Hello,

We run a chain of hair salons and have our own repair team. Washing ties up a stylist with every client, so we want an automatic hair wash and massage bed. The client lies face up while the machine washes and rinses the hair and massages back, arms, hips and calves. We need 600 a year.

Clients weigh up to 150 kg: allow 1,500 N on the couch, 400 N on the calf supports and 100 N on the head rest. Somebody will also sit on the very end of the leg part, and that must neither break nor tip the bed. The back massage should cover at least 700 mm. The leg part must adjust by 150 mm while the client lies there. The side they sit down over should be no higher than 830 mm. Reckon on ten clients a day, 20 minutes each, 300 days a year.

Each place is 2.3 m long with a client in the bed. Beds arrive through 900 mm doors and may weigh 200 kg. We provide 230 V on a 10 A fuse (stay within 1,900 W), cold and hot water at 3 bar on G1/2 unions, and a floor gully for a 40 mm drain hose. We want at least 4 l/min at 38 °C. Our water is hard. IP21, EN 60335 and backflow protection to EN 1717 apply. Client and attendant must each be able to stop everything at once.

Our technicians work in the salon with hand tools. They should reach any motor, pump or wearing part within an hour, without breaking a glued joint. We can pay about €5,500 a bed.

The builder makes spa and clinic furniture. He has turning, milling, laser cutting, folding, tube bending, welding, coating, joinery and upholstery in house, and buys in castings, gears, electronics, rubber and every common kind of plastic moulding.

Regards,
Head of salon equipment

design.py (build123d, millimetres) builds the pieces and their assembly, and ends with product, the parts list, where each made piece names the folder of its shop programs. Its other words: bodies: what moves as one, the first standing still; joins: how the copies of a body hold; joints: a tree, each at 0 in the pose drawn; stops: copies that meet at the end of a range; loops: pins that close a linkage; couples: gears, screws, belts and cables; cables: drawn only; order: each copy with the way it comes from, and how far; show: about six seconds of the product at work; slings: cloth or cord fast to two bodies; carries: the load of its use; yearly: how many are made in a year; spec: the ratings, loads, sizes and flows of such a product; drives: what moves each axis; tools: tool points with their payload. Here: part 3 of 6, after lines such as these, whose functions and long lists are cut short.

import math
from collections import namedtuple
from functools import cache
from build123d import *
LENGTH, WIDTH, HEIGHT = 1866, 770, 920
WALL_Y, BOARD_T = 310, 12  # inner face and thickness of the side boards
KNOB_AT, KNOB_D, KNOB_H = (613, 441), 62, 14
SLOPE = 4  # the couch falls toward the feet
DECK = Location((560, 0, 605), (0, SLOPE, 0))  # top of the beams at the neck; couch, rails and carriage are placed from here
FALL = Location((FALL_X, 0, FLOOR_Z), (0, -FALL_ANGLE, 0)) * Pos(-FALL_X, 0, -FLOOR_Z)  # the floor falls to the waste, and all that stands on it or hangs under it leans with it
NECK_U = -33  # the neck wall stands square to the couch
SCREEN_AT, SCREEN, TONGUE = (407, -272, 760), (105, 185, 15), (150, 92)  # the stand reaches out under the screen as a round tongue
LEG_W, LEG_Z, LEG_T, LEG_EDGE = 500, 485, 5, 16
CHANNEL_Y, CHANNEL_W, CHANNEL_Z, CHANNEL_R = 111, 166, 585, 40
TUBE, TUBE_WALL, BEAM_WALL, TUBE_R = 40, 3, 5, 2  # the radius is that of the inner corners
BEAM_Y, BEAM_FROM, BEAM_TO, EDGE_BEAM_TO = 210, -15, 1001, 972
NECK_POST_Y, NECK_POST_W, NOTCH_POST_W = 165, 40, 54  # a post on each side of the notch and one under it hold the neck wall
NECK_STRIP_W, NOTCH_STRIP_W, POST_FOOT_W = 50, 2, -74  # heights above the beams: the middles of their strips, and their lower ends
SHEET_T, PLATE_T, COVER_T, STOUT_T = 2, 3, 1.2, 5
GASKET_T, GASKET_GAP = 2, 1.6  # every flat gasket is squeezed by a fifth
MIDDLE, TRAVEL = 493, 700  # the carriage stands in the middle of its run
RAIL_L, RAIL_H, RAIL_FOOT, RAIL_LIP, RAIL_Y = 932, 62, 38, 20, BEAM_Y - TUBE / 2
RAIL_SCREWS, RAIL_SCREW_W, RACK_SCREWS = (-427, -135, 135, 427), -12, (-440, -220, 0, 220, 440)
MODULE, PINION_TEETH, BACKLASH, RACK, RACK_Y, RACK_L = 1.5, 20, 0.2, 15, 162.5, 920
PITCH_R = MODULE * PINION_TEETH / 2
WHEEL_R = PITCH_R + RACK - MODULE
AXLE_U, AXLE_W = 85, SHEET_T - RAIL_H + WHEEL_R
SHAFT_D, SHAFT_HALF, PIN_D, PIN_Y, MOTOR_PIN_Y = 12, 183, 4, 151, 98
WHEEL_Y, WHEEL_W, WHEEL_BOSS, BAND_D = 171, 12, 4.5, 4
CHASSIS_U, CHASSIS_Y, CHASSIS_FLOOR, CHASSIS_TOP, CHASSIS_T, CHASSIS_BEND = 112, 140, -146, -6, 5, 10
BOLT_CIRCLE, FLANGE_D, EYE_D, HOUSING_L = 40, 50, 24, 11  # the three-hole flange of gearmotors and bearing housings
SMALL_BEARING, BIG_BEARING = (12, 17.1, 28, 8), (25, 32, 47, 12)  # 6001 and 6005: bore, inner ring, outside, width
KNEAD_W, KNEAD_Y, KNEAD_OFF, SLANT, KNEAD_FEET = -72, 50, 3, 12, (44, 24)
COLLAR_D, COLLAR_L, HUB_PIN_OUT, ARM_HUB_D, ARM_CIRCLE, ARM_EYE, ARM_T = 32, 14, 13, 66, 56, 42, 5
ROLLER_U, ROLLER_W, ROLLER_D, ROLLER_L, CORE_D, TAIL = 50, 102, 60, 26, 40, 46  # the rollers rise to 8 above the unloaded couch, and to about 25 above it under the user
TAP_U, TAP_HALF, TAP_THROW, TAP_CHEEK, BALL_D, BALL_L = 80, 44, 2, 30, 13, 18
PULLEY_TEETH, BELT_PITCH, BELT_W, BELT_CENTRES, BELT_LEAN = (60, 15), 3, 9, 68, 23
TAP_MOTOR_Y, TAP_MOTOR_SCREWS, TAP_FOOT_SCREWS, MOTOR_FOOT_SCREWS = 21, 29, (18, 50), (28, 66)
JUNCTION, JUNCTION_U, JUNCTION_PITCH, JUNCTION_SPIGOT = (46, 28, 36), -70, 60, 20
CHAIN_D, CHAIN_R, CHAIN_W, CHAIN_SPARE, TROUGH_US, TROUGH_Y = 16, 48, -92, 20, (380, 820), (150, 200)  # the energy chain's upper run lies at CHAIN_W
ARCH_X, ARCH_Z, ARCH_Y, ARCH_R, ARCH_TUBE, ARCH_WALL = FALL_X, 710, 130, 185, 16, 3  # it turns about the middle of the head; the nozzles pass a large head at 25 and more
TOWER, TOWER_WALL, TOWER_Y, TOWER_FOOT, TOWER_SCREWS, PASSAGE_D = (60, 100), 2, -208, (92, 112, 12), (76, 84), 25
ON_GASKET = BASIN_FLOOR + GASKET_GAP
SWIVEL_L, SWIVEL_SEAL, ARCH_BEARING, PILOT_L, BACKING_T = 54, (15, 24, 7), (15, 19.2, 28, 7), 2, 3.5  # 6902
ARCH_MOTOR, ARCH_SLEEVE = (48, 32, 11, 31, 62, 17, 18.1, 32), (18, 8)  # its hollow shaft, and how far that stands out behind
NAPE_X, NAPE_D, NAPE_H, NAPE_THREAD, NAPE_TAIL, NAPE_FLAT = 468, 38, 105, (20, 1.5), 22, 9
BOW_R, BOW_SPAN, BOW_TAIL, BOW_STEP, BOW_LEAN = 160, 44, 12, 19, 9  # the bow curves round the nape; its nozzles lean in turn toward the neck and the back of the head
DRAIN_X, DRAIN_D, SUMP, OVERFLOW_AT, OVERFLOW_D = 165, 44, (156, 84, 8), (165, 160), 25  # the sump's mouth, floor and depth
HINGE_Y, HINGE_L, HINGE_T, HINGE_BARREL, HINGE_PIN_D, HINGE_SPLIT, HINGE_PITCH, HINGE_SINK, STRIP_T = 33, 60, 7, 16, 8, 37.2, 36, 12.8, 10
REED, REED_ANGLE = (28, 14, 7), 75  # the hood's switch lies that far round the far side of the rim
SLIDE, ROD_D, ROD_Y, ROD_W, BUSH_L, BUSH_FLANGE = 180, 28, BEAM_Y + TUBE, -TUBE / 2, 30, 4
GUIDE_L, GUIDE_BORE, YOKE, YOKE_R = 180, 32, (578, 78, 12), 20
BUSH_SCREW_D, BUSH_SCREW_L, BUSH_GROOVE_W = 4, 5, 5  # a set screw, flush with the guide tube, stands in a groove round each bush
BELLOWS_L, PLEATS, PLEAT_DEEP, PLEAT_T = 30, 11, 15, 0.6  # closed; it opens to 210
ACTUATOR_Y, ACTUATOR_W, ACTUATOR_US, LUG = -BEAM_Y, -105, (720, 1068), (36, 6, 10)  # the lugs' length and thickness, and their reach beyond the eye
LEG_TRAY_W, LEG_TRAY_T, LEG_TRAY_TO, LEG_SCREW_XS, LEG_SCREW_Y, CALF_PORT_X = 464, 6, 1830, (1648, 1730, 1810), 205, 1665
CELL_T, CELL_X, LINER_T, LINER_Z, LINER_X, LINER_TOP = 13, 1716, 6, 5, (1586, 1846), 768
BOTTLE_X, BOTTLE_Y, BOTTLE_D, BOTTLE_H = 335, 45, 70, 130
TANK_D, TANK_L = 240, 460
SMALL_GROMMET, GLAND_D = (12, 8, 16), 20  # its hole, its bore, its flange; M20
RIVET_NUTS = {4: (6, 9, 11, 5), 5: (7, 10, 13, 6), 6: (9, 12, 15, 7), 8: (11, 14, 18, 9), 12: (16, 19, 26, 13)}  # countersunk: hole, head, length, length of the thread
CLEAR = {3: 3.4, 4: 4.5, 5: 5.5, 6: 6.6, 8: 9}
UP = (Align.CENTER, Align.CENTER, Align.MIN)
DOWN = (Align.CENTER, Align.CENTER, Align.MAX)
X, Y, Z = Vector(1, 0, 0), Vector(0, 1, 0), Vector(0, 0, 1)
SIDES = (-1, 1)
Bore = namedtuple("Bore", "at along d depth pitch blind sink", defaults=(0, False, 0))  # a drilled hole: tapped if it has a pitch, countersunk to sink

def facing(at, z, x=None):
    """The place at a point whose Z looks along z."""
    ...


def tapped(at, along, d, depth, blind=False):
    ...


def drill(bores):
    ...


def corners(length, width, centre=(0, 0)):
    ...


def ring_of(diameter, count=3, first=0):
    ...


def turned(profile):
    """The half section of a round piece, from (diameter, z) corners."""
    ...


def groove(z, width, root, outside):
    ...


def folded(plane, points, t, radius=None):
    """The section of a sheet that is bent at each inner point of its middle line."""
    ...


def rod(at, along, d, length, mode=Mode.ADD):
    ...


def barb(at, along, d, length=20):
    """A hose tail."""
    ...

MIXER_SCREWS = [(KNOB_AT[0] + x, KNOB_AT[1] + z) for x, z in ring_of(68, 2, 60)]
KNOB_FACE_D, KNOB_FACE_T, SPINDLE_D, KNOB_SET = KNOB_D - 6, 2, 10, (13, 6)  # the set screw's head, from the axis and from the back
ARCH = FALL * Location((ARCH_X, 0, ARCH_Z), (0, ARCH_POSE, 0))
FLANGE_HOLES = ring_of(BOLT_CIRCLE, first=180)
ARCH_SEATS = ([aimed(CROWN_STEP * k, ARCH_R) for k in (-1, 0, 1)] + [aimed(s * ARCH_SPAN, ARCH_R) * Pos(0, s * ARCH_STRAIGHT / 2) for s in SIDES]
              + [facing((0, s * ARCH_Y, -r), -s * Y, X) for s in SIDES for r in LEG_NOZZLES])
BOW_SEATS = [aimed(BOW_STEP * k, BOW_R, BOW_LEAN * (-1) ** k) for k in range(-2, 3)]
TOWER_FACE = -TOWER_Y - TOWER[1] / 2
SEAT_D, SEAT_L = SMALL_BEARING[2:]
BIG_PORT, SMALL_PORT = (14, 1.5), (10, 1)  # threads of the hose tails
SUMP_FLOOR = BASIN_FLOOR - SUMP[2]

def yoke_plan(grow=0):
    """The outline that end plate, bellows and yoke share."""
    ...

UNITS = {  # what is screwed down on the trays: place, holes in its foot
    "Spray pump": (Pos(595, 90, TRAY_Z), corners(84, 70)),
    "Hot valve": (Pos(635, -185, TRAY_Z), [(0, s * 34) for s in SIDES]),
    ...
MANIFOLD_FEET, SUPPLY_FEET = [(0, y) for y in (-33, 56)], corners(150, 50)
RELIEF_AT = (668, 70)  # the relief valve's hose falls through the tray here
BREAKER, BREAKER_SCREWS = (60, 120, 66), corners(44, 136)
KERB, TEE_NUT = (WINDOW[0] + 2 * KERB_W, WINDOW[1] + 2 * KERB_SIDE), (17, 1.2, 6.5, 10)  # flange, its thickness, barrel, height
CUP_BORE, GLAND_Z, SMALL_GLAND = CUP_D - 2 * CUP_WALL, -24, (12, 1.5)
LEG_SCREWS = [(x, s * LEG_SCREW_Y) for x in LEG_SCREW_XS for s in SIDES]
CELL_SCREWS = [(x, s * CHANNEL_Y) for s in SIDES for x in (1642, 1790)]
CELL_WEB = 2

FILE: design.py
def make_calf_cell():
    """Two air pillows on a web that lies in the channel."""
    half = CHANNEL_W / 2
    with BuildPart() as cell:
        with BuildSketch(Plane.XZ.offset(half)) as pillow:
            with Locations((CELL_X, CHANNEL_R)):
                Rectangle(250, LINER_TOP - CHANNEL_Z - CHANNEL_R - 6, align=(Align.CENTER, Align.MIN))
            fillet(pillow.vertices().group_by(Axis.Y)[-1].sort_by(Axis.X)[0], 100)
            fillet(pillow.vertices().group_by(Axis.Y)[-1].sort_by(Axis.X)[-1], 55)
        extrude(amount=-CELL_T)
        mirror(about=Plane.XZ)
        web = half - CELL_WEB / 2
        extrude(folded(Plane.YZ.offset(CELL_X), [(-web, CHANNEL_R + 10), (-web, CELL_WEB / 2), (web, CELL_WEB / 2), (web, CHANNEL_R + 10)], CELL_WEB, CHANNEL_R - CELL_WEB), amount=90, both=True)
        barb((CALF_PORT_X, 0, 0), -Z, 5, 15)
        drill([Bore((x, 0, 0), Z, CLEAR[4], CELL_WEB) for x, _ in CELL_SCREWS[:2]])
    return cell.part


LINER_R = 30


def make_calf_liner():
    side, floor = CHANNEL_W / 2 - CELL_T - LINER_T / 2, LINER_Z + LINER_T / 2
    top = LINER_TOP - CHANNEL_Z
    with BuildPart() as liner:
        extrude(folded(Plane.YZ.offset(LINER_X[0]), [(-side, top), (-side, floor), (side, floor), (side, top)], LINER_T, LINER_R), amount=LINER_X[1] - LINER_X[0], dir=X)
        crest = liner.edges().filter_by(Axis.Y).group_by(Axis.Z)[-1].group_by(Axis.X)
        fillet(crest[0], 105)
        fillet(liner.edges().filter_by(Axis.Y).group_by(Axis.Z)[-1].group_by(Axis.X)[-1], 58)
    return liner.part


YOKE_U = BEAM_TO + SHEET_T + BELLOWS_L  # it stays a finger's room off the frame, and rests against the front bushes
GUIDE_U = YOKE_U - BUSH_FLANGE - GUIDE_L
STOP_U = GUIDE_U - BUSH_FLANGE - SLIDE - PIN_D / 2
ROD_FROM, ROD_TO = STOP_U - 8, YOKE_U + YOKE[2] + 4
DECK_ALONG, DECK_UP = X.rotate(Axis.Y, SLOPE), Z.rotate(Axis.Y, SLOPE)
YOKE_HOLES = [Bore((s * ROD_Y, 0, 0), Z, ROD_D + 0.1, YOKE[2]) for s in SIDES]


def make_leg_yoke():
    with BuildPart() as yoke:
        extrude(yoke_plan(), amount=YOKE[2])
        drill(YOKE_HOLES)
    return yoke.part


def make_bellows():  # shuts the gap between frame and yoke all round, over the whole slide
    pitch = (BELLOWS_L - PLEAT_T) / PLEATS
    gap = pitch / 2 - PLEAT_T
    with BuildPart() as bellows:
        extrude(yoke_plan() - yoke_plan(-PLEAT_DEEP), amount=BELLOWS_L)
        for k in range(PLEATS):
            extrude(Pos(0, 0, k * pitch + PLEAT_T) * yoke_plan(-PLEAT_T), amount=gap, mode=Mode.SUBTRACT)
            extrude(Pos(0, 0, (k + 0.5) * pitch + PLEAT_T) * (yoke_plan(1) - yoke_plan(PLEAT_T - PLEAT_DEEP)), amount=gap, mode=Mode.SUBTRACT)
    return bellows.part


YOKE_FACE = (DECK * Pos(YOKE_U + YOKE[2], 0, 0)).position
LEG_TRAY_FROM = YOKE_FACE.X - (YOKE_FACE.Z - LEG_Z) * math.tan(math.radians(SLOPE))


def make_leg_tray():
    with BuildPart() as tray:
        with BuildSketch(Plane.XY.offset(LEG_Z)) as outline:
            with Locations((LEG_TRAY_FROM, 0)):
                Rectangle(LEG_TRAY_TO - LEG_TRAY_FROM, LEG_TRAY_W, align=(Align.MIN, Align.CENTER))
            fillet(outline.vertices().group_by(Axis.X)[-1], 12)
            for d, places in ((CLEAR[5], LEG_SCREWS), (30, [(CALF_PORT_X, s * CHANNEL_Y) for s in SIDES])):
                with Locations(places):
                    Circle(d / 2, mode=Mode.SUBTRACT)
        extrude(amount=-LEG_TRAY_T)
    return tray.part


ROD_HOLES = [Bore((ROD_D / 2, 0, STOP_U - ROD_FROM), -X, PIN_D, ROD_D)]


def make_slide_rod():
    with BuildPart() as bar:
        Cylinder(ROD_D / 2, ROD_TO - ROD_FROM, align=UP)
        drill(ROD_HOLES)
    return bar.part


GUIDE_HOLES = [tapped((TUBE / 2, 0, z), -X, BUSH_SCREW_D, BUSH_SCREW_L) for z in (GUIDE_L - BUSH_L / 2, BUSH_L / 2)]


def make_guide_tube():  # seamless cylinder tube, bore H8; both are stitched to the frame in a jig that has the yoke's spacing
    with BuildPart() as guide:
        add(ring(GUIDE_BORE, TUBE, GUIDE_L))
        drill(GUIDE_HOLES)
    return guide.part


BUSH_D, BUSH_BORE = GUIDE_BORE + 0.06, ROD_D + 0.4
BUSH_PROFILE = [(BUSH_BORE + 1, -BUSH_L), (BUSH_D - 1, -BUSH_L), (BUSH_D, 1 - BUSH_L), (BUSH_D, 0), (TUBE - 2, 0), (TUBE - 2, BUSH_FLANGE), (BUSH_BORE + 2, BUSH_FLANGE), (BUSH_BORE, BUSH_FLANGE - 1), (BUSH_BORE, 0.5 - BUSH_L)]
BUSH_GROOVE = (-(BUSH_L + BUSH_GROOVE_W) / 2, BUSH_GROOVE_W, TUBE - 2 * BUSH_SCREW_L, BUSH_D)


def make_slide_bush():
    with BuildPart() as bush:
        revolve(turned(BUSH_PROFILE), Axis.Z)
        revolve(groove(*BUSH_GROOVE), Axis.Z, mode=Mode.SUBTRACT)
    return bush.part


ACTUATOR_EYES = [DECK * Pos(u, ACTUATOR_Y, ACTUATOR_W) for u in ACTUATOR_US]
LUG_HOLES = [Bore((0, 0, 0), Z, 6.1, LUG[1])]


def lug(high):
    """Hangs from a face that lies high above its eye."""
    with BuildPart() as plate:
        with BuildSketch() as outline:
            with Locations((0, high)):
                Rectangle(LUG[0], high + LUG[2], align=(Align.CENTER, Align.MAX))
            fillet(outline.vertices().group_by(Axis.Y)[0], LUG[2])
        extrude(amount=LUG[1])
        drill(LUG_HOLES)
    return plate.part


def make_beam_lug():
    return lug(-TUBE - ACTUATOR_W)


def make_tray_lug():
    return lug(LEG_Z - LEG_TRAY_T - ACTUATOR_EYES[1].position.Z)


FORK, FORK_L, ACTUATOR_L, ACTUATOR_TUBE = 20, 26, ACTUATOR_US[1] - ACTUATOR_US[0], 240


def fork(way):
    """An actuator's end about its eye at the origin; its root lies toward way."""
    with BuildPart() as end:
        with Locations((way * (FORK_L - FORK / 2) / 2, 0, 0)):
            Box(FORK_L + FORK / 2, FORK, FORK)
        Box(LUG[0] + 4, LUG[1] + 0.4, FORK, mode=Mode.SUBTRACT)
        rod((0, -FORK / 2, 0), Y, 6.1, FORK, Mode.SUBTRACT)
    return end.part


def make_leg_actuator():
    with BuildPart() as case:
        add(fork(1))
        with Locations((FORK_L, 0, -19)):
            Box(40, 42, 78, align=(Align.MIN, Align.CENTER, Align.CENTER))  # gear case
        rod((FORK_L, 0, 0), X, 36, ACTUATOR_TUBE)
        rod((FORK_L, 0, -38), X, 38, 130)  # motor
        rod((FORK_L + 20, 0, 0), X, FORK + 0.1, ACTUATOR_L, Mode.SUBTRACT)
    return case.part


def make_actuator_rod():
    with BuildPart() as ram:
        add(fork(-1))
        rod((-FORK_L, 0, 0), -X, FORK, ACTUATOR_L - 2 * FORK_L - 24)
    return ram.part


# ================================================================ rails and roller carriage
CARRIAGE = DECK * Pos(MIDDLE, 0, 0)
TOOTH_PITCH, PRESSURE = math.pi * MODULE, math.radians(20)


def make_rail():
    """A channel that opens toward -Y; its web's back lies on y = 0."""
    t = SHEET_T
    with BuildPart() as rail:
        extrude(folded(Plane.YZ, [(-RAIL_LIP, -t / 2), (-t / 2, -t / 2), (-t / 2, t / 2 - RAIL_H), (-RAIL_FOOT, t / 2 - RAIL_H)], t), amount=RAIL_L / 2, both=True)
        drill([Bore((u, 0, RAIL_SCREW_W), -Y, CLEAR[5], t) for u in RAIL_SCREWS] + [Bore((0, RACK_Y - RAIL_Y, -RAIL_H), Z, 3.8, t)])
        with BuildSketch(Plane.XY.offset(-RAIL_H)):  # the rack is fixed in its middle, and grows with warmth along these slots
            with Locations([(u, RACK_Y - RAIL_Y) for u in RACK_SCREWS if u]):
                SlotOverall(6.4, 3.8)
        extrude(amount=t, mode=Mode.SUBTRACT)
    return rail.part


RACK_GAPS = range(-96, 97)  # counted from the gap nearest the rack's middle
RACK_PHASE = AXLE_U % TOOTH_PITCH
RACK_HOLES = [Bore((u, 0, 0), Z, 2.7, 8.5) for u in RACK_SCREWS]


def make_rack():
    pitch_z, lean = RACK - MODULE, math.tan(PRESSURE)
    half = TOOTH_PITCH / 4 + BACKLASH / 2
    with BuildPart() as rack:
        with BuildSketch(Plane.XZ):
            flanks = [(-half - MODULE * lean, RACK), (1.25 * MODULE * lean - half, pitch_z - 1.25 * MODULE), (half - 1.25 * MODULE * lean, pitch_z - 1.25 * MODULE), (half + MODULE * lean, RACK)]
            teeth = [(RACK_PHASE + k * TOOTH_PITCH + u, w) for k in RACK_GAPS for u, w in flanks]
            Polygon((-RACK_L / 2, 0), (RACK_L / 2, 0), (RACK_L / 2, RACK), *teeth[::-1], (-RACK_L / 2, RACK), align=None)
        extrude(amount=RACK / 2, both=True)
        drill(RACK_HOLES)
    return rack.part


SLEEVE_D, SLEEVE_BORE, PINION_FACE = 22, SHAFT_D + 0.1, 12
PINION_L, PINION_TIP = WHEEL_Y - 0.5 - CHASSIS_Y, 2 * (PITCH_R + MODULE)
PINION_PROFILE = [(SLEEVE_BORE, 0), (16, 0), (16, CHASSIS_T + 1), (SLEEVE_D, CHASSIS_T + 1), (SLEEVE_D, PINION_L - PINION_FACE), (PINION_TIP, PINION_L - PINION_FACE), (PINION_TIP, PINION_L), (SLEEVE_BORE + 1, PINION_L), (SLEEVE_BORE, PINION_L - 0.5)]
COLLAR_PROFILE = [(SLEEVE_BORE + 1, CHASSIS_T + 0.2), (SLEEVE_D, CHASSIS_T + 0.2), (SLEEVE_D, PINION_L), (SLEEVE_BORE, PINION_L), (SLEEVE_BORE, CHASSIS_T + 0.7)]
SLEEVE_HOLES = [Bore((SLEEVE_D / 2, 0, PIN_Y - CHASSIS_Y), -X, PIN_D, SLEEVE_D)]


def gear_outline(z):
    """Involute teeth; the first is centred on X."""
    base, root, tip = PITCH_R * math.cos(PRESSURE), PITCH_R - 1.25 * MODULE, PITCH_R + MODULE
    involute = lambda r: math.tan(math.acos(base / r)) - math.acos(base / r)
    half = lambda r: (TOOTH_PITCH / 4 - BACKLASH / 2) / PITCH_R + involute(PITCH_R) - involute(max(r, base))
    polar = lambda r, a: (r * math.cos(a), r * math.sin(a))
    with BuildSketch(Plane.XY.offset(z)) as outline:
        with BuildLine():
            for k in range(PINION_TEETH):
                a, step = 2 * math.pi * k / PINION_TEETH, 2 * math.pi / PINION_TEETH
                for s in SIDES:
                    ThreePointArc(*[polar(r, a + s * half(r)) for r in (base, (base + tip) / 2, tip)])
                    Line(polar(root, a + s * half(root)), polar(base, a + s * half(base)))
                ThreePointArc(*[polar(tip, a + s * half(tip)) for s in (-1, 0, 1)])
                ThreePointArc(polar(root, a + half(root)), polar(root, a + step / 2), polar(root, a + step - half(root)))
        make_face()
    return outline.sketch


def make_pinion():
    with BuildPart() as pinion:
        extrude(gear_outline(0), amount=PINION_L, dir=Z)
        revolve(turned([(d + (d == PINION_TIP), z) for d, z in PINION_PROFILE]), Axis.Z, mode=Mode.INTERSECT)
        drill(SLEEVE_HOLES)
    return pinion.part


def make_axle_collar():
    with BuildPart() as collar:
        revolve(turned(COLLAR_PROFILE), Axis.Z)
        drill(SLEEVE_HOLES)
    return collar.part


SHAFT_PROFILE = [(0, -SHAFT_HALF), (SHAFT_D - 2, -SHAFT_HALF), (SHAFT_D, 1 - SHAFT_HALF), (SHAFT_D, SHAFT_HALF - 1), (SHAFT_D - 2, SHAFT_HALF), (0, SHAFT_HALF)]
SHAFT_HOLES = [Bore((SHAFT_D / 2, 0, y), -X, PIN_D, SHAFT_D) for y in (-PIN_Y, MOTOR_PIN_Y, PIN_Y)]


def make_cross_shaft():
    with BuildPart() as shaft:
        revolve(turned(SHAFT_PROFILE), Axis.Z)
        drill(SHAFT_HOLES)
    return shaft.part


WHEEL_D, WHEEL_BORE = 2 * WHEEL_R - 0.2, SHAFT_D + 0.2  # under load the band gives and the rim rolls, so the pinion never bottoms
WHEEL_PROFILE = [(WHEEL_BORE + 1, 0), (WHEEL_D - 1, 0), (WHEEL_D, 0.5), (WHEEL_D, WHEEL_W - 0.5), (WHEEL_D - 1, WHEEL_W), (20, WHEEL_W), (16, WHEEL_W + WHEEL_BOSS), (0, WHEEL_W + WHEEL_BOSS), (0, WHEEL_W + 0.5), (WHEEL_BORE, WHEEL_W + 0.5), (WHEEL_BORE, 0.5)]
WHEEL_GROOVE = (WHEEL_W / 2 - BAND_D / 2, BAND_D, WHEEL_D + 0.6 - 2 * BAND_D, WHEEL_D)


def make_guide_wheel():
    with BuildPart() as wheel:
        revolve(turned(WHEEL_PROFILE), Axis.Z)
        revolve(groove(*WHEEL_GROOVE), Axis.Z, mode=Mode.SUBTRACT)
    return wheel.part


HOUSING_PROFILE = [(SEAT_D + 1, 0), (FLANGE_D, 0), (FLANGE_D, HOUSING_L - 1), (FLANGE_D - 2, HOUSING_L), (EYE_D, HOUSING_L), (EYE_D, SEAT_L), (SEAT_D, SEAT_L), (SEAT_D, 0.5)]
HOUSING_HOLES = [tapped((x, y, 0), Z, 4, HOUSING_L) for x, y in FLANGE_HOLES]


def make_bearing_housing():
    with BuildPart() as housing:
        revolve(turned(HOUSING_PROFILE), Axis.Z)
        drill(HOUSING_HOLES)
    return housing.part


def hub_place(side):
    """The middle of an arm's bearing: Z outward along the slanted axis, X toward the rollers."""
    return facing((0, side * KNEAD_Y, KNEAD_W + KNEAD_OFF), (Y * side).rotate(Axis.X, side * SLANT), Z.rotate(Axis.X, side * SLANT))


ARM_FACE = -BIG_BEARING[3] / 2  # the arm plate's outer face
TAIL_BALLS = [(hub_place(s) * Pos(-TAIL, 0, ARM_FACE + BALL_L / 2)).position for s in SIDES]
TAP_W = TAIL_BALLS[0].Z
TAP_BALLS = [Vector(TAP_U, s * (TAP_HALF + BALL_L / 2), TAP_W + s * TAP_THROW) for s in SIDES]
LINK_L = (TAP_BALLS[0] - TAIL_BALLS[0]).length
TAP_MOTOR = Vector(TAP_U, 0, TAP_W) + (-Z).rotate(Axis.Y, BELT_LEAN) * BELT_CENTRES
BRACKET_SCREWS = [(TAP_U + r * TAP_FOOT_SCREWS[0], s * TAP_FOOT_SCREWS[1]) for s in SIDES for r in SIDES]
MOTOR_BRACKET_SCREWS = [(TAP_MOTOR.X + r * MOTOR_FOOT_SCREWS[0], MOTOR_FOOT_SCREWS[1]) for r in SIDES]
JUNCTION_SCREWS, CHAIN_OFF = [(s * JUNCTION_PITCH / 2, 0) for s in SIDES], (JUNCTION[1] - CHAIN_D) / 2  # the chain's socket lies that far off the box's middle
CHASSIS_HOLES = corners(*KNEAD_FEET) + BRACKET_SCREWS + MOTOR_BRACKET_SCREWS


def junction_holes(u, w):
    with BuildSketch() as holes:
        with Locations((u, w)):
            Circle(JUNCTION_SPIGOT / 2 + 0.2)
            with Locations(JUNCTION_SCREWS):
                Circle(CLEAR[4] / 2)
    return holes.sketch


ANCHOR_W, TROUGH_EARTH = CHAIN_W - 2 * CHAIN_R, (520, -80)


def make_chain_trough():
    """Hangs under the far beam; the energy chain lies in it, and its fixed end is at the middle of the travel."""
    t, wall = SHEET_T, TROUGH_Y[1] - SHEET_T / 2
    floor = ANCHOR_W - CHAIN_D / 2 - 1.5 * t
    with BuildPart() as trough:
        extrude(folded(Plane.YZ.offset(TROUGH_US[0]), [(wall, -TUBE), (wall, floor), (TROUGH_Y[0], floor)], t), amount=TROUGH_US[1] - TROUGH_US[0], dir=X)
        with BuildSketch(Plane.XZ.offset(-wall)):
            add(junction_holes(MIDDLE + JUNCTION_U, ANCHOR_W + CHAIN_OFF))
            with Locations(TROUGH_EARTH):
                Circle(CLEAR[4] / 2)
        extrude(amount=t, both=True, mode=Mode.SUBTRACT)
    return trough.part


def make_chassis():  # its floor sees 145 MPa at the travel drive's peak, and 270 of 355 if 1500 N sit on the rollers
    t, side, floor = CHASSIS_T, CHASSIS_Y + CHASSIS_T / 2, CHASSIS_FLOOR - CHASSIS_T / 2
    with BuildPart() as chassis:
        extrude(folded(Plane.YZ, [(-side, CHASSIS_TOP), (-side, floor), (side, floor), (side, CHASSIS_TOP)], t, CHASSIS_BEND), amount=CHASSIS_U, both=True)
        fillet(chassis.edges().filter_by(Axis.Y).group_by(Axis.Z)[-1], 12)
        with BuildSketch(Plane.XZ):
            with Locations((AXLE_U, AXLE_W)):
                Circle(EYE_D / 2)
                with Locations([(b, a) for a, b in FLANGE_HOLES]):
                    Circle(CLEAR[4] / 2)
            with Locations((-AXLE_U, AXLE_W)):
                Circle(WHEEL_BORE / 2)
            add(junction_holes(JUNCTION_U, CHAIN_W - CHAIN_OFF))
            with Locations((TAP_U, TAP_W), (0, TAP_W + (CHASSIS_Y - TAIL_BALLS[1].Y) * math.tan(math.radians(SLANT)))):  # for the key to the links' screws
                Circle(8)
        extrude(amount=WALL_Y, both=True, mode=Mode.SUBTRACT)
        with BuildSketch(Plane.XY.offset(CHASSIS_FLOOR)):
            with Locations((CHASSIS_U, 0)):
                RectangleRounded(2 * (CHASSIS_U - 38), 30, 5)  # the belt passes here
            with Locations(CHASSIS_HOLES):
                Circle(CLEAR[5] / 2)
        extrude(amount=-t, mode=Mode.SUBTRACT)
    return chassis.part


TAP_BRACKET_HOLES = [Bore((b, 0, TAP_W - CHASSIS_FLOOR + a), Y, CLEAR[4], PLATE_T) for a, b in FLANGE_HOLES]


def make_tap_bracket():
    """Its upright's inner face lies on y = 0, its foot runs to +Y."""
    t, high = PLATE_T, TAP_W - CHASSIS_FLOOR
    with BuildPart() as bracket:
        extrude(folded(Plane.YZ, [(t / 2, high + 27), (t / 2, t / 2), (TAP_FOOT_SCREWS[1] - TAP_CHEEK + 9, t / 2)], t), amount=27, both=True)
        fillet(bracket.edges().filter_by(Axis.Y).group_by(Axis.Z)[-1], 22)
        drill([Bore((0, 0, high), Y, EYE_D, t), *TAP_BRACKET_HOLES])
        drill([Bore((s * TAP_FOOT_SCREWS[0], TAP_FOOT_SCREWS[1] - TAP_CHEEK, 0), Z, CLEAR[5], t) for s in SIDES])
    return bracket.part


def make_motor_bracket():
    t, under, wall = PLATE_T, CHASSIS_FLOOR - CHASSIS_T - PLATE_T / 2, TAP_MOTOR_Y - PLATE_T / 2
    with BuildPart() as bracket:
        extrude(folded(Plane.YZ, [(wall, TAP_MOTOR.Z - 22), (wall, under), (MOTOR_FOOT_SCREWS[1] + 9, under)], t), amount=MOTOR_FOOT_SCREWS[0] + 9, both=True)
        fillet(bracket.edges().filter_by(Axis.Y).group_by(Axis.Z)[0], 20)
        drill([Bore((x, TAP_MOTOR_Y, TAP_MOTOR.Z), -Y, d, t) for x, d in ((0, 15.2), (-TAP_MOTOR_SCREWS / 2, CLEAR[4]), (TAP_MOTOR_SCREWS / 2, CLEAR[4]))])
        with BuildSketch(Plane.XY.offset(under)):  # slots, to tighten the belt
            with Locations([(s * MOTOR_FOOT_SCREWS[0], MOTOR_FOOT_SCREWS[1]) for s in SIDES]):
                SlotOverall(CLEAR[5] + 4, CLEAR[5])
            with Locations((TAP_U - TAP_FOOT_SCREWS[0] - TAP_MOTOR.X, TAP_FOOT_SCREWS[1])):  # room for the head of the tap bracket's screw
                SlotOverall(15, 11)
        extrude(amount=t, both=True, mode=Mode.SUBTRACT)
    return bracket.part


TAP_PROFILE = [(0, -TAP_HALF), (SHAFT_D - 0.6, -TAP_HALF), (SHAFT_D, 0.3 - TAP_HALF), (SHAFT_D, TAP_HALF - 0.3), (SHAFT_D - 0.6, TAP_HALF), (0, TAP_HALF)]
TAP_GROOVES = [(z, 1.1, 11.5, SHAFT_D) for z in (-TAP_CHEEK - 1.1, TAP_CHEEK)]  # for DIN 471 12 x 1
TAP_HOLES = [tapped((s * TAP_THROW, 0, s * TAP_HALF), -s * Z, 5, 9, True) for s in SIDES]


def make_tap_shaft():
    with BuildPart() as shaft:
        revolve(turned(TAP_PROFILE), Axis.Z)
        for row in TAP_GROOVES:
            revolve(groove(*row), Axis.Z, mode=Mode.SUBTRACT)
        drill(TAP_HOLES)
    return shaft.part


JOURNAL_D, JOURNAL_END = BIG_BEARING[0], ARM_FACE - 4
SLANT_PROFILE = [(0, JOURNAL_END), (JOURNAL_D - 1, JOURNAL_END), (JOURNAL_D, JOURNAL_END + 0.5), (JOURNAL_D, -ARM_FACE), (COLLAR_D, -ARM_FACE), (COLLAR_D, COLLAR_L - ARM_FACE - 0.5), (COLLAR_D - 1, COLLAR_L - ARM_FACE), (0, COLLAR_L - ARM_FACE)]
SLANT_GROOVE = (ARM_FACE - 1.3, 1.3, 23.9, JOURNAL_D)  # for DIN 471 25 x 1.2
SHAFT_IN_HUB = hub_place(1).inverse() * facing((0, KNEAD_Y, KNEAD_W), Y, Z)  # the kneading shaft, as the hub sees it
SHAFT_WAY, PIN_WAY = Plane(SHAFT_IN_HUB).z_dir, Plane(SHAFT_IN_HUB).y_dir
SLANT_HOLES = [Bore(SHAFT_IN_HUB.position - SHAFT_WAY * 13, SHAFT_WAY, SHAFT_D + 0.02, 38), Bore(SHAFT_IN_HUB.position + SHAFT_WAY * HUB_PIN_OUT + PIN_WAY * COLLAR_D / 2, -PIN_WAY, PIN_D, COLLAR_D)]


def make_slant_hub():
    with BuildPart() as hub:
        revolve(turned(SLANT_PROFILE), Axis.Z)
        revolve(groove(*SLANT_GROOVE), Axis.Z, mode=Mode.SUBTRACT)
        drill(SLANT_HOLES)
    return hub.part


ARM_HUB_L = BIG_BEARING[3] + 3
ARM_HUB_PROFILE = [(BIG_BEARING[2] + 1, 0), (ARM_HUB_D, 0), (ARM_HUB_D, ARM_HUB_L - 1), (ARM_HUB_D - 2, ARM_HUB_L), (ARM_EYE, ARM_HUB_L), (ARM_EYE, BIG_BEARING[3]), (BIG_BEARING[2], BIG_BEARING[3]), (BIG_BEARING[2], 0.5)]
ARM_SCREWS = ring_of(ARM_CIRCLE)
ARM_HUB_HOLES = [tapped((x, y, 0), Z, 4, ARM_HUB_L) for x, y in ARM_SCREWS]

ROLLERS = [(ROLLER_W, s * ROLLER_U) for s in SIDES]
ARM_HOLES = [Bore((x, y, ARM_T), -Z, 6.1, ARM_T) for x, y in ROLLERS] + [tapped((-TAIL, 0, ARM_T), -Z, 5, ARM_T)]


def make_arm_hub():
    with BuildPart() as hub:
        revolve(turned(ARM_HUB_PROFILE), Axis.Z)
        drill(ARM_HUB_HOLES)
    return hub.part


def make_arm_plate():
    with BuildPart() as arm:
        with BuildSketch():
            Circle(ARM_HUB_D / 2 + 1)
            for end, width in [(p, 32) for p in ROLLERS] + [((-TAIL, 0), 18)]:
                SlotCenterPoint(Vector(end) / 2, end, width)
            Circle(ARM_EYE / 2, mode=Mode.SUBTRACT)
            with Locations(ARM_SCREWS):
                Circle(CLEAR[4] / 2, mode=Mode.SUBTRACT)
        extrude(amount=ARM_T)
        fillet([e for e in arm.edges().filter_by(Axis.Z) if ARM_CIRCLE / 2 + 5 < math.hypot(e.center().X, e.center().Y) < TAIL - 5], 6)
        drill(ARM_HOLES)
    return arm.part


SHOULDER = (8, 20, 6, 11, 13, 5.5)  # ISO 7379: shoulder and its length, thread and its length, head and its height
CORE_PROFILE = [(SHOULDER[0] + 1.2, 0), (16, 0), (16, 1), (CORE_D - 2, 1), (CORE_D, 2), (CORE_D, ROLLER_L), (SHOULDER[4] + 2, ROLLER_L), (SHOULDER[4] + 2, SHOULDER[1] - 0.4), (SHOULDER[0] + 0.2, SHOULDER[1] - 0.4), (SHOULDER[0] + 0.2, 0.5)]
TYRE_W, TYRE_STRETCH = ROLLER_L - 2, 1.2
CORE_GROOVE = (ROLLER_L - TYRE_W / 2 - 2.5, 5, CORE_D - 4, CORE_D)  # the tyre's rib lies in it


def make_roller_core():
    with BuildPart() as core:
        revolve(turned(CORE_PROFILE), Axis.Z)
        revolve(groove(*CORE_GROOVE), Axis.Z, mode=Mode.SUBTRACT)
    return core.part


def make_roller_tyre():
    with BuildPart() as tyre:
        Cylinder(ROLLER_D / 2, TYRE_W)
        fillet(tyre.edges().filter_by(GeomType.CIRCLE), 9.5)
        Cylinder((CORE_D - TYRE_STRETCH) / 2, TYRE_W, mode=Mode.SUBTRACT)
        Cylinder(CORE_D / 2, CORE_GROOVE[1] - 0.2)
        Cylinder((CORE_GROOVE[2] - TYRE_STRETCH) / 2, TYRE_W, mode=Mode.SUBTRACT)
    return tyre.part


# ================================================================ bought drives
def gearmotor(box, thick, offset, can, can_l, can_z, bore, deep, holes):
    """A worm gearmotor: mounting face on z = 0, the case behind it, the motor toward -X."""
    with BuildPart() as case:
        Cylinder(box / 2, thick, align=DOWN)
        fillet(case.edges().sort_by(Axis.Z)[0], 3)
        rod((box / 2 - 8, offset, -can_z), -X, 18, box - 4)  # worm housing
        rod((-box / 2 - 4, offset, -can_z), -X, can, can_l)
        fillet(case.faces().sort_by(Axis.X)[0].edges(), 2)
        Cylinder(bore / 2, deep, align=DOWN, mode=Mode.SUBTRACT)
        drill(holes)
    return case.part


GEARMOTOR_HOLES = [tapped((x, y, 0), -Z, 4, 9) for x, y in FLANGE_HOLES]
TRAVEL_MOTOR = (56, 36, -24, 48, 72, 25, 20.1, 36)


def make_travel_motor():
    return gearmotor(*TRAVEL_MOTOR, GEARMOTOR_HOLES)


def make_travel_output():
    with BuildPart() as sleeve:
        Cylinder(10, CHASSIS_Y - MOTOR_PIN_Y + 6, align=DOWN)
        Cylinder(SHAFT_D / 2 + 0.01, CHASSIS_Y, align=DOWN, mode=Mode.SUBTRACT)
        rod((10, 0, MOTOR_PIN_Y - CHASSIS_Y), -X, PIN_D, 20, Mode.SUBTRACT)
    return sleeve.part


def make_arch_motor():
    with BuildPart() as case:
        add(gearmotor(*ARCH_MOTOR, [Bore((x, y, 0), -Z, CLEAR[4], ARCH_MOTOR[1]) for x, y in FLANGE_HOLES]))
        add(ring(EYE_D, SEAT_D - 0.05, PILOT_L))  # pilot
    return case.part


def make_arch_output():
    d, length = ARCH_SLEEVE[0], ARCH_MOTOR[1] + ARCH_SLEEVE[1]
    with BuildPart() as sleeve:
        Cylinder(d / 2, length, align=DOWN)
        Cylinder(SHAFT_D / 2 + 0.01, length, align=DOWN, mode=Mode.SUBTRACT)
        rod((d / 2, 0, ARCH_SLEEVE[1] / 2 - length), -X, PIN_D, d, Mode.SUBTRACT)
    return sleeve.part


KNEAD_BOX, KNEAD_CAN, KNEAD_HALF = (68, 40), (50, 76, -38), 68  # gear case; motor, its length and its place under the shaft; half the shaft
KNEAD_HOLES = [tapped((u, y, CHASSIS_FLOOR - KNEAD_W), Z, 5, 10) for u, y in corners(*KNEAD_FEET)]


def make_knead_motor():
    with BuildPart() as case:
        with BuildSketch(Plane.XZ):
            Circle(KNEAD_BOX[0] / 2)
            Rectangle(KNEAD_BOX[0] - 8, KNEAD_W - CHASSIS_FLOOR, align=(Align.CENTER, Align.MAX))
        extrude(amount=KNEAD_BOX[1] / 2, both=True)
        rod((0, -28, 0), Y, 22, 56)  # bearing bosses
        rod((4 - KNEAD_BOX[0] / 2, 0, KNEAD_CAN[2]), -X, *KNEAD_CAN[:2])
        fillet(case.faces().sort_by(Axis.X)[0].edges(), 3)
        rod((0, -KNEAD_HALF, 0), Y, SHAFT_D + 0.1, 2 * KNEAD_HALF, Mode.SUBTRACT)
        drill(KNEAD_HOLES)
    return case.part


def make_knead_output():
    with BuildPart() as shaft:
        rod((0, -KNEAD_HALF, 0), Y, SHAFT_D, 2 * KNEAD_HALF)
        chamfer(shaft.edges().filter_by(GeomType.CIRCLE), 0.5)
        for s in SIDES:
            rod((-SHAFT_D, s * (KNEAD_Y + HUB_PIN_OUT), 0), X, PIN_D, 2 * SHAFT_D, Mode.SUBTRACT)
    return shaft.part


TAP_CAN, TAP_SPINDLE = (42, 66), (5, 26)
TAP_MOTOR_HOLES = [tapped((s * TAP_MOTOR_SCREWS / 2, 0, 0), -Z, 4, 7) for s in SIDES]


def make_tap_motor():
    with BuildPart() as case:
        Cylinder(TAP_CAN[0] / 2, TAP_CAN[1], align=DOWN)
        fillet(case.edges().sort_by(Axis.Z)[0], 3)
        fillet(case.edges().sort_by(Axis.Z)[-1], 1.5)
        Cylinder(7.5, 2.5, align=UP)
        Cylinder(TAP_SPINDLE[0] / 2 + 0.05, TAP_CAN[1], mode=Mode.SUBTRACT)
        drill(TAP_MOTOR_HOLES)
    return case.part


def make_tap_rotor():
    with BuildPart() as spindle:
        rod((0, 0, -30), Z, TAP_SPINDLE[0], 30 + TAP_SPINDLE[1])
    return spindle.part


PULLEY_RS = [n * BELT_PITCH / (2 * math.pi) - 0.4 for n in PULLEY_TEETH]  # over the teeth
PULLEY_HUB_L, PULLEY_HUBS = 9, (28, 15)
PULLEY_SET_Z = BELT_W / 2 + 1.7 + PULLEY_HUB_L / 2
PULLEY_HOLES = [[tapped((hub / 2, 0, PULLEY_SET_Z), -X, 4, (hub - bore) / 2 + 1)] for hub, bore in zip(PULLEY_HUBS, (SHAFT_D, TAP_SPINDLE[0]))]


def pulley(k, bore):
    """HTD 3M, with the belt's middle on z = 0 and the hub toward +Z."""
    face = BELT_W + 1
    with BuildPart() as wheel:
        with BuildSketch():
            Circle(PULLEY_RS[k])
            with PolarLocations(PULLEY_RS[k] - 0.3, PULLEY_TEETH[k]):
                Circle(0.95, mode=Mode.SUBTRACT)
        extrude(amount=face / 2, both=True)
        for s in SIDES:
            rod((0, 0, s * face / 2), s * Z, 2 * PULLEY_RS[k] + 4.5, 1.2)
        rod((0, 0, face / 2 + 1.2), Z, PULLEY_HUBS[k], PULLEY_HUB_L)
        Cylinder(bore / 2 + 0.01, 40, mode=Mode.SUBTRACT)
        drill(PULLEY_HOLES[k])
    return wheel.part


def make_big_pulley():
    return pulley(0, SHAFT_D)


def make_small_pulley():
    return pulley(1, TAP_SPINDLE[0])


def belt_outline(grow):
    big, small = (r + grow for r in PULLEY_RS)
    lean = math.asin((big - small) / BELT_CENTRES)
    top = [(big * math.sin(lean), big * math.cos(lean)), (BELT_CENTRES + small * math.sin(lean), small * math.cos(lean))]
    with BuildSketch() as outline:
        with BuildLine():
            for s in SIDES:
                Line(*[(x, s * y) for x, y in top])
            for (x, y), far in zip(top, (-big, BELT_CENTRES + small)):
                ThreePointArc((x, y), (far, 0), (x, -y))
        make_face()
    return outline.sketch


def make_belt():  # its teeth are left off
    with BuildPart() as belt:
        extrude(belt_outline(1.3), amount=BELT_W / 2, both=True)
        extrude(belt_outline(0), amount=BELT_W, both=True, mode=Mode.SUBTRACT)
    return belt.part


def make_link():
    """A rod with a ball eye at each end."""
    with BuildPart() as link:
        rod((8, 0, 0), X, 4.5, LINK_L - 16)
        for x, way in ((0, X), (LINK_L, -X)):
            rod(X * x + way * 12, way, 8, 14)
            with Locations((x, 0, 0)):
                Cylinder(BALL_D / 2 + 3, 5)
                Sphere(BALL_D / 2 + 0.03, rotation=(0, 0, 90), mode=Mode.SUBTRACT)
    return link.part


def make_link_ball():
    with BuildPart() as ball:
        Sphere(BALL_D / 2)
        Cylinder(3.6, BALL_L)
        Cylinder(2.52, BALL_L, mode=Mode.SUBTRACT)
    return ball.part


def make_junction():
    """Takes the chain's end at +X; the leads leave through the spigot in its base."""
    with BuildPart() as box:
        Box(JUNCTION_PITCH + 12, JUNCTION[1], SHEET_T, align=UP)
        Box(*JUNCTION, align=UP)
        Cylinder(JUNCTION_SPIGOT / 2, CHASSIS_T + 1, align=DOWN)
        drill([Bore((x, y, 0), Z, CLEAR[4], SHEET_T) for x, y in JUNCTION_SCREWS])
    return box.part


def make_reed_switch():
    with BuildPart() as switch:
        Box(*REED, align=UP)
        fillet(switch.edges().group_by(Axis.Z)[-1], 1.5)
    return switch.part


# ================================================================ bought water, air and mains units
def unit_foot(name, length, width):
    Box(length, width, SHEET_T, align=UP)
    drill([Bore((x, y, 0), Z, CLEAR[4], SHEET_T) for x, y in UNITS[name][1]])


def make_spray_pump():
    with BuildPart() as pump:
        unit_foot("Spray pump", 100, 90)
        Box(40, 70, 12, align=UP)
        rod((0, -45, 38), Y, 62, 115)
        with Locations((0, -70, 38)):
            Box(72, 50, 68)
        for s in SIDES:
            barb((s * 20, -70, 72), Z, 10)
    return pump.part


VALVE_TAIL, FEED_Z = (20.95, 1.814, 24), 35  # G1/2; the height of the outlet


def make_inlet_valve():
    with BuildPart() as valve:
        unit_foot("Hot valve", 40, 82)
        Cylinder(16, 50, align=UP)
        with Locations((0, 0, 50)):
            Box(32, 36, 34, align=UP)  # coil
        barb((15, 0, FEED_Z), X, 10, 21)
        Cylinder(VALVE_TAIL[0] / 2, VALVE_TAIL[2], align=DOWN)
        Cylinder(7, VALVE_TAIL[2], align=DOWN, mode=Mode.SUBTRACT)
    return valve.part


def make_dosing_pump():
    with BuildPart() as pump:
        unit_foot("Shampoo pump", 44, 80)
        with Locations((-8, 0, 0)):
            Box(24, 46, 52, align=UP)
        fillet(pump.edges().filter_by(Axis.X).group_by(Axis.Z)[-1], 8)
        rod((4, 0, 26), X, 28, 42)
        for s in SIDES:
            barb((-8, s * 11, 52), Z, 4, 10)
    return pump.part


def make_bottle():
    with BuildPart() as bottle:
        neck = BOTTLE_H - 16
        revolve(turned([(0, 0), (BOTTLE_D - 6, 0), (BOTTLE_D, 3), (BOTTLE_D, neck - 14), (30, neck), (34, neck), (34, BOTTLE_H), (0, BOTTLE_H), (0, BOTTLE_H - 2), (27, BOTTLE_H - 2), (27, neck - 1), (BOTTLE_D - 2, neck - 15), (BOTTLE_D - 2, 3.5), (BOTTLE_D - 7, 1), (0, 1)]), Axis.Z)
        rod((0, 0, 6), Z, 4, BOTTLE_H + 4)  # dip tube
        rod((0, 0, 6), Z, 2.8, BOTTLE_H + 4, Mode.SUBTRACT)
    return bottle.part


TANK_Z = TANK_D / 2 + 6
TANK_IN, TANK_OUT, TANK_RELIEF = Vector(-100, -185, FEED_Z), Vector(0, -TANK_L / 2 - 16, TANK_Z + 60), Vector(-56, RELIEF_AT[1], TANK_D - 1)


def make_tank():
    with BuildPart() as tank:
        rod((0, -TANK_L / 2, TANK_Z), Y, TANK_D, TANK_L)
        fillet(tank.edges().filter_by(GeomType.CIRCLE), 35)
        with Locations([(0, s * 150, 0) for s in SIDES]):
            Box(280, 30, SHEET_T, align=UP)
            Box(150, 30, 40, align=UP)
        drill([Bore((x, y, 0), Z, CLEAR[4], SHEET_T) for x, y in UNITS["Tank"][1]])
        rod((0, TANK_L / 2, TANK_Z), Y, 110, 14)  # heater, thermostat, cut-out and level switch
        barb(TANK_IN, X, 10, 30)
        barb(TANK_OUT, Y, 10, 17)
        barb(TANK_RELIEF, X, 5, 26)
    return tank.part


MIXER_L, MIXER_PORTS = 72, {"hot": (X, 30), "cold": (-Y, 30), "mixed": (-Y, 56)}


def make_mixer():
    """Its flange lies on z = 0, the body toward -Z."""
    with BuildPart() as mixer:
        with BuildSketch():
            SlotOverall(84, 30, rotation=60)
        extrude(amount=-PLATE_T)
        Cylinder(20, MIXER_L, align=DOWN)
        for way, deep in MIXER_PORTS.values():
            barb(way * 19 - Z * deep, way, 10, 21)
        Cylinder(SPINDLE_D / 2 + 0.05, 40, align=DOWN, mode=Mode.SUBTRACT)
        drill([Bore((x - KNOB_AT[0], z - KNOB_AT[1], 0), -Z, CLEAR[4], PLATE_T) for x, z in MIXER_SCREWS])
    return mixer.part


KNOB_Y = WIDTH / 2 - KNOB_H


def make_mixer_spindle():
    with BuildPart() as spindle:
        rod((0, 0, -40), Z, SPINDLE_D, 40 + KNOB_Y - WALL_Y + KNOB_H - KNOB_FACE_T - 1)
    return spindle.part


def make_air_pump():
    with BuildPart() as pump:
        unit_foot("Air pump", 86, 92)
        Box(60, 30, 12, align=UP)
        rod((-70, 0, 36), X, 56, 130)
        barb((60, 0, 36), X, 5, 14)
    return pump.part


AIR_OUTLETS = {"arms": -30, "hips": 0, "calves": 30}


def make_air_valves():
    with BuildPart() as bank:
        unit_foot("Air valves", 130, 40)
        Box(96, 40, 44, align=UP)
        for x in AIR_OUTLETS.values():
            rod((x, 0, 44), Z, 20, 26)
            for s in SIDES:
                barb((x, s * 15, 44), Z, 5, 14)
        barb((-48, 0, 36), -X, 5, 14)
    return bank.part


def make_breaker():
    """A closed box whose sealed back lies on the foot cover; the cord enters from below, and one sheathed lead leaves behind."""
    wide, high, deep = BREAKER
    with BuildPart() as breaker:
        with BuildSketch():
            RectangleRounded(wide, high + 32, 6)
        extrude(amount=SHEET_T)
        with BuildSketch():
            RectangleRounded(wide, high, 6)
        extrude(amount=deep)
        with Locations((0, 0, deep)):
            Box(wide - 14, high / 2, 4, align=UP)  # clear flap over lever and test button
        rod((0, -high / 2, deep / 2), -Y, GLAND_D + 4, 24)
        Cylinder(GLAND_D / 2, 14, align=DOWN)
        drill([Bore((x, y, 0), Z, CLEAR[4], SHEET_T) for x, y in BREAKER_SCREWS])
    return breaker.part


def make_mains_filter():
    with BuildPart() as can:
        unit_foot("Mains filter", 46, 112)
        Box(46, 84, 40, align=UP)
    return can.part


def make_contactor():
    with BuildPart() as module:
        unit_foot("Contactor", 24, 112)
        Box(24, 84, 46, align=UP)
        Box(24, 45, 64, align=UP)
    return module.part


SUPPLY = (225, 124, 41)
SUPPLY_HOLES = [tapped((x, y, 0), Z, 4, 4, True) for x, y in SUPPLY_FEET]  # a screw may enter 4 and no more


def make_power_supply():
    with BuildPart() as supply:
        Box(*SUPPLY, align=UP)
        with Locations((SUPPLY[0] / 2, 0, SUPPLY[2])):
            Box(34, SUPPLY[1], 46, mode=Mode.SUBTRACT)  # the terminals' step
        rod((-55, 0, SUPPLY[2]), -Z, 60, 3, Mode.SUBTRACT)  # fan
        drill(SUPPLY_HOLES)
    return supply.part


STOP_L, STOP_RISE = 34, 27


def make_stop_button():  # its clip-on contact block is drawn as part of the body
    with BuildPart() as button:
        revolve(turned([(0, -STOP_L), (14, -STOP_L), (14, -10), (16, -10), (16, 0), (20, 0), (20, 5), (14, 5), (14, STOP_RISE - 14), (30, STOP_RISE - 14), (30, STOP_RISE - 4), (22, STOP_RISE), (0, STOP_RISE)]), Axis.Z)
    return button.part


def make_temperature_sensor():
    with BuildPart() as sensor:
        with BuildSketch():
            RegularPolygon(7, 6, major_radius=False)
        extrude(amount=8)
        Cylinder(SMALL_PORT[0] / 2, 8, align=DOWN)
        Cylinder(1.5, 22, align=DOWN)
    return sensor.part


# ================================================================ standard parts
HEADS = {"ISO7380": {3: (5.7, 1.65, 2), 4: (7.6, 2.2, 2.5), 5: (9.5, 2.75, 3), 6: (10.5, 3.3, 4), 8: (14, 4.4, 5)}, "ISO4762": {5: (8.5, 5, 4), 6: (10, 6, 5)},
         "ISO10642": {5: (11.2, 3.1, 3), 6: (13.44, 3.72, 4)}, "TAPPING": {3.5: (6.6, 2.9, 2.5), 4.2: (8, 3.5, 3)}, "ISO4026": {4: (4, 2, 2), 5: (5, 3.5, 2.5)}}  # head, its height, key


@cache
def screw(name):
    """A screw by its standard name; it bears on z = 0 and points to -Z."""
    kind, size = name.split()[:2]
    d, length = (float(v) for v in size.lstrip("M").split("x"))
    head, high, key = HEADS[kind][d]
    tip = [(0, -length), (0.2 * d, -length), (d, 0.8 * d - length)] if kind == "TAPPING" else [(0, -length), (0.78 * d, -length), (d, 0.11 * d - length)]
    top = {"ISO7380": [(d, 0), (head, 0), (head, 0.15 * high), (0.9 * head, 0.4 * high), (0.5 * head, high), (0, high)], "ISO4762": [(d, 0), (head, 0), (head, 0.9 * high), (0.9 * head, high), (0, high)],
           "TAPPING": [(d, 0), (head, 0), (head, 0.58 * high), (0.66 * head, high), (0, high)], "ISO10642": [(d, -high), (head, 0), (0, 0)], "ISO4026": [(d, 0), (0, 0)]}[kind]
    with BuildPart() as part:
        revolve(turned(tip + top), Axis.Z)
        with BuildSketch(Plane.XY.offset(top[-1][1])):
            RegularPolygon(key / 2, 6, major_radius=False)
        extrude(amount=-0.6 * high, mode=Mode.SUBTRACT)
    return part.part


def hexagon(flats, height, bore, tail=0):
    """A nut or pillar on z = 0; with a tail, a stud stands on top of a blind thread."""
    with BuildPart() as part:
        with BuildSketch():
            RegularPolygon(flats / 2, 6, major_radius=False)
        extrude(amount=height)
        Cylinder(bore / 2, 14 if tail else height, align=UP, mode=Mode.SUBTRACT)
        if tail:
            rod((0, 0, height), Z, bore, tail)
    return part.part


LOCK_NUTS = {4: (7, 3.2, 5), 5: (8, 4.7, 6.2), 6: (10, 5.2, 7)}  # ISO 10511: across flats, height of the hexagon, whole height


def lock_nut(d):
    flats, high, whole = LOCK_NUTS[d]
    with BuildPart() as part:
        add(hexagon(flats, high, d))
        add(ring(d, flats - 0.6, whole))
    return part.part


def rivet_nut(d):  # the collar that setting folds behind the wall is left off
    hole, head, length, thread = RIVET_NUTS[d]
    with BuildPart() as part:
        revolve(turned([(d, -length), (hole + 0.04, -length), (hole + 0.04, (hole + 0.04 - head) / 2), (head, 0), (d + 0.6, 0), (d + 0.6, thread - length), (d, thread - length)]), Axis.Z)
    return part.part


def ring(bore, outside, height):
    with BuildPart() as part:
        Cylinder(outside / 2, height, align=UP)
        if bore:
            Cylinder(bore / 2, height, align=UP, mode=Mode.SUBTRACT)
    return part.part


def inner_ring(bearing):
    return ring(bearing[0], bearing[1], bearing[3])


def outer_ring(bearing):
    return ring(bearing[1] + 0.1, bearing[2], bearing[3])


def o_ring(bore, cord):
    with BuildPart() as part:
        Torus((bore + cord) / 2, cord / 2)
    return part.part


def circlip(root, width, thick, lug):
    with BuildPart() as part:
        with BuildSketch():
            with Locations((0, width / 5)):
                Circle(root / 2 + 0.8 * width)
            with Locations((0, -root / 2 - lug / 2 + 0.5)):
                RectangleRounded(3 * lug, lug, lug / 3)
            Circle(root / 2, mode=Mode.SUBTRACT)
            Rectangle(lug, root, align=(Align.CENTER, Align.MAX), mode=Mode.SUBTRACT)
        extrude(amount=thick)
    return part.part


def spring_pin(length):
    with BuildPart() as part:
        Cylinder(PIN_D / 2, length)
        chamfer(part.edges().filter_by(GeomType.CIRCLE), 0.3)
        Cylinder(PIN_D / 2 - 0.8, length, mode=Mode.SUBTRACT)
    return part.part


TAILS = {BIG_PORT: (19, 6, 10, 10, 24), SMALL_PORT: (14, 19, 8, 4, 14)}  # hexagon and its height, thread length, hose bore, tail length; the small one holds a check valve

PORT_RINGS = {BIG_PORT: (14, 18, 1.5), SMALL_PORT: (10, 14, 1)}  # DIN 7603


def hose_tail(port):  # its barbs, and the valve's ball and spring, are left off
    flats, high, thread, hose, tail = TAILS[port]
    with BuildPart() as part:
        with BuildSketch():
            RegularPolygon(flats / 2, 6, major_radius=False)
        extrude(amount=high)
        Cylinder(port[0] / 2, thread, align=DOWN)
        rod((0, 0, high), Z, hose, tail)
        rod((0, 0, -thread), Z, 0.72 * hose, thread + high + tail, Mode.SUBTRACT)
    return part.part


def make_gland():
    with BuildPart() as gland:
        add(hexagon(15, 3.5, 5))
        revolve(turned([(5, -8), (SMALL_GLAND[0], -8), (SMALL_GLAND[0], 5.5), (16.8, 5.5), (16.8, 16), (12, 22), (5, 22)]), Axis.Z)
    return gland.part


def make_tee_nut():  # its prongs are left off
    flange, t, barrel, high = TEE_NUT
    with BuildPart() as nut:
        revolve(turned([(5, t - high), (barrel, t - high), (barrel, 0), (flange, 0), (flange, t), (5, t)]), Axis.Z)
    return nut.part


def make_roller_screw():
    d, length, thread, thread_l, head, high = SHOULDER
    with BuildPart() as part:
        revolve(turned([(0, -thread_l), (thread, -thread_l), (thread, 0), (d, 0), (d, length), (head, length), (head, length + high), (0, length + high)]), Axis.Z)
        with BuildSketch(Plane.XY.offset(length + high)):
            RegularPolygon(2, 6, major_radius=False)
        extrude(amount=-3.3, mode=Mode.SUBTRACT)
    return part.part


def grommet(size, wall):
    """Sits in a sheet that reaches from z = 0 down to -wall."""
    hole, bore, lip = size
    with BuildPart() as part:
        with Locations((0, 0, 1), (0, 0, -wall - 1)):
            Cylinder(lip / 2, 2)
        fillet(part.edges().filter_by(GeomType.CIRCLE), 0.8)
        Cylinder(hole / 2, wall, align=DOWN)
        Cylinder(bore / 2, 4 * wall + 8, mode=Mode.SUBTRACT)
        fillet([e for e in part.edges().filter_by(GeomType.CIRCLE) if e.radius < bore / 2 + 0.01], 0.4)
    return part.part


def make_earth_lug():
    with BuildPart() as lug:
        with BuildSketch():
            Circle(4)
            Rectangle(9, 4, align=(Align.MIN, Align.CENTER))
            Circle(2.15, mode=Mode.SUBTRACT)
        extrude(amount=0.8)
        rod((7, 0, 2), X, 4.2, 8)
    return lug.part


BUFFER = (20, 6)


def make_buffer():
    with BuildPart() as part:
        revolve(turned([(0, -BUFFER[1]), (BUFFER[0] - 3.2, -BUFFER[1]), (BUFFER[0], 0), (0, 0)]), Axis.Z)
    return part.part


# ================================================================ where each copy stands
def outward(s, x, y, z):
    """On side s of the bed: Z outward, Y up."""
    return facing((x, s * y, z), s * Y, -s * X)


def turn(s):
    return Rot(0, 0, 90 - 90 * s)


def upward(points, z):
    return [Pos(x, y, z) for x, y in points]


def downward(points, z):
    return [facing((x, y, z), -Z) for x, y in points]


def on(places, points, z, flip=False):
    """A pattern of points, repeated on each of the places."""
    return [place * Pos(x, y, z) * Rot(180 * flip, 0, 0) for place in places for x, y in points]


def shifted(places, z):
    return on(places, [(0, 0)], z)


def fallen(places):
    return [FALL * place for place in places]


def across(place, u, y, w, s=1, x=Z):
    """Z along the bed's width, toward side s."""
    return place * facing((u, y, w), s * Y, x)


HERE = [Location()]
STUB = ARCH * facing((0, -ARCH_Y, 0), -Y, -Z)
SEAL_HOUSING = FALL * facing((ARCH_X, GASKET_GAP - TOWER_FACE, ARCH_Z), Y, Z)
SWIVEL = FALL * facing((ARCH_X, -TOWER_FACE - TOWER_WALL, ARCH_Z), -Y, Z)
SWIVEL_ENDS = [SWIVEL, SWIVEL * Pos(0, 0, SWIVEL_L) * Rot(180, 0, 0)]
TOWER_AXIS, SCREEN_PLACE, DRAIN = FALL * Pos(ARCH_X, TOWER_Y), FALL * Pos(SCREEN_AT), FALL * Pos(DRAIN_X, 0, SUMP_FLOOR)
NAPE = FALL * Pos(NAPE_X, 0, ON_GASKET)
BOW = NAPE * Pos(0, 0, NAPE_H + BOW_R)
ARCH_BOSSES, BOW_BOSSES = (shifted([tube * seat for seat in seats], ARCH_TUBE / 2 + 0.15) for tube, seats in ((ARCH, ARCH_SEATS), (BOW, BOW_SEATS)))
NECK_POSTS = [DECK * facing((NECK_U + STRIP_T, s * NECK_POST_Y, NECK_STRIP_W), X, Y) for s in SIDES]
NOTCH_POST = DECK * facing((NECK_U + STRIP_T, 0, NOTCH_STRIP_W), X, Y)
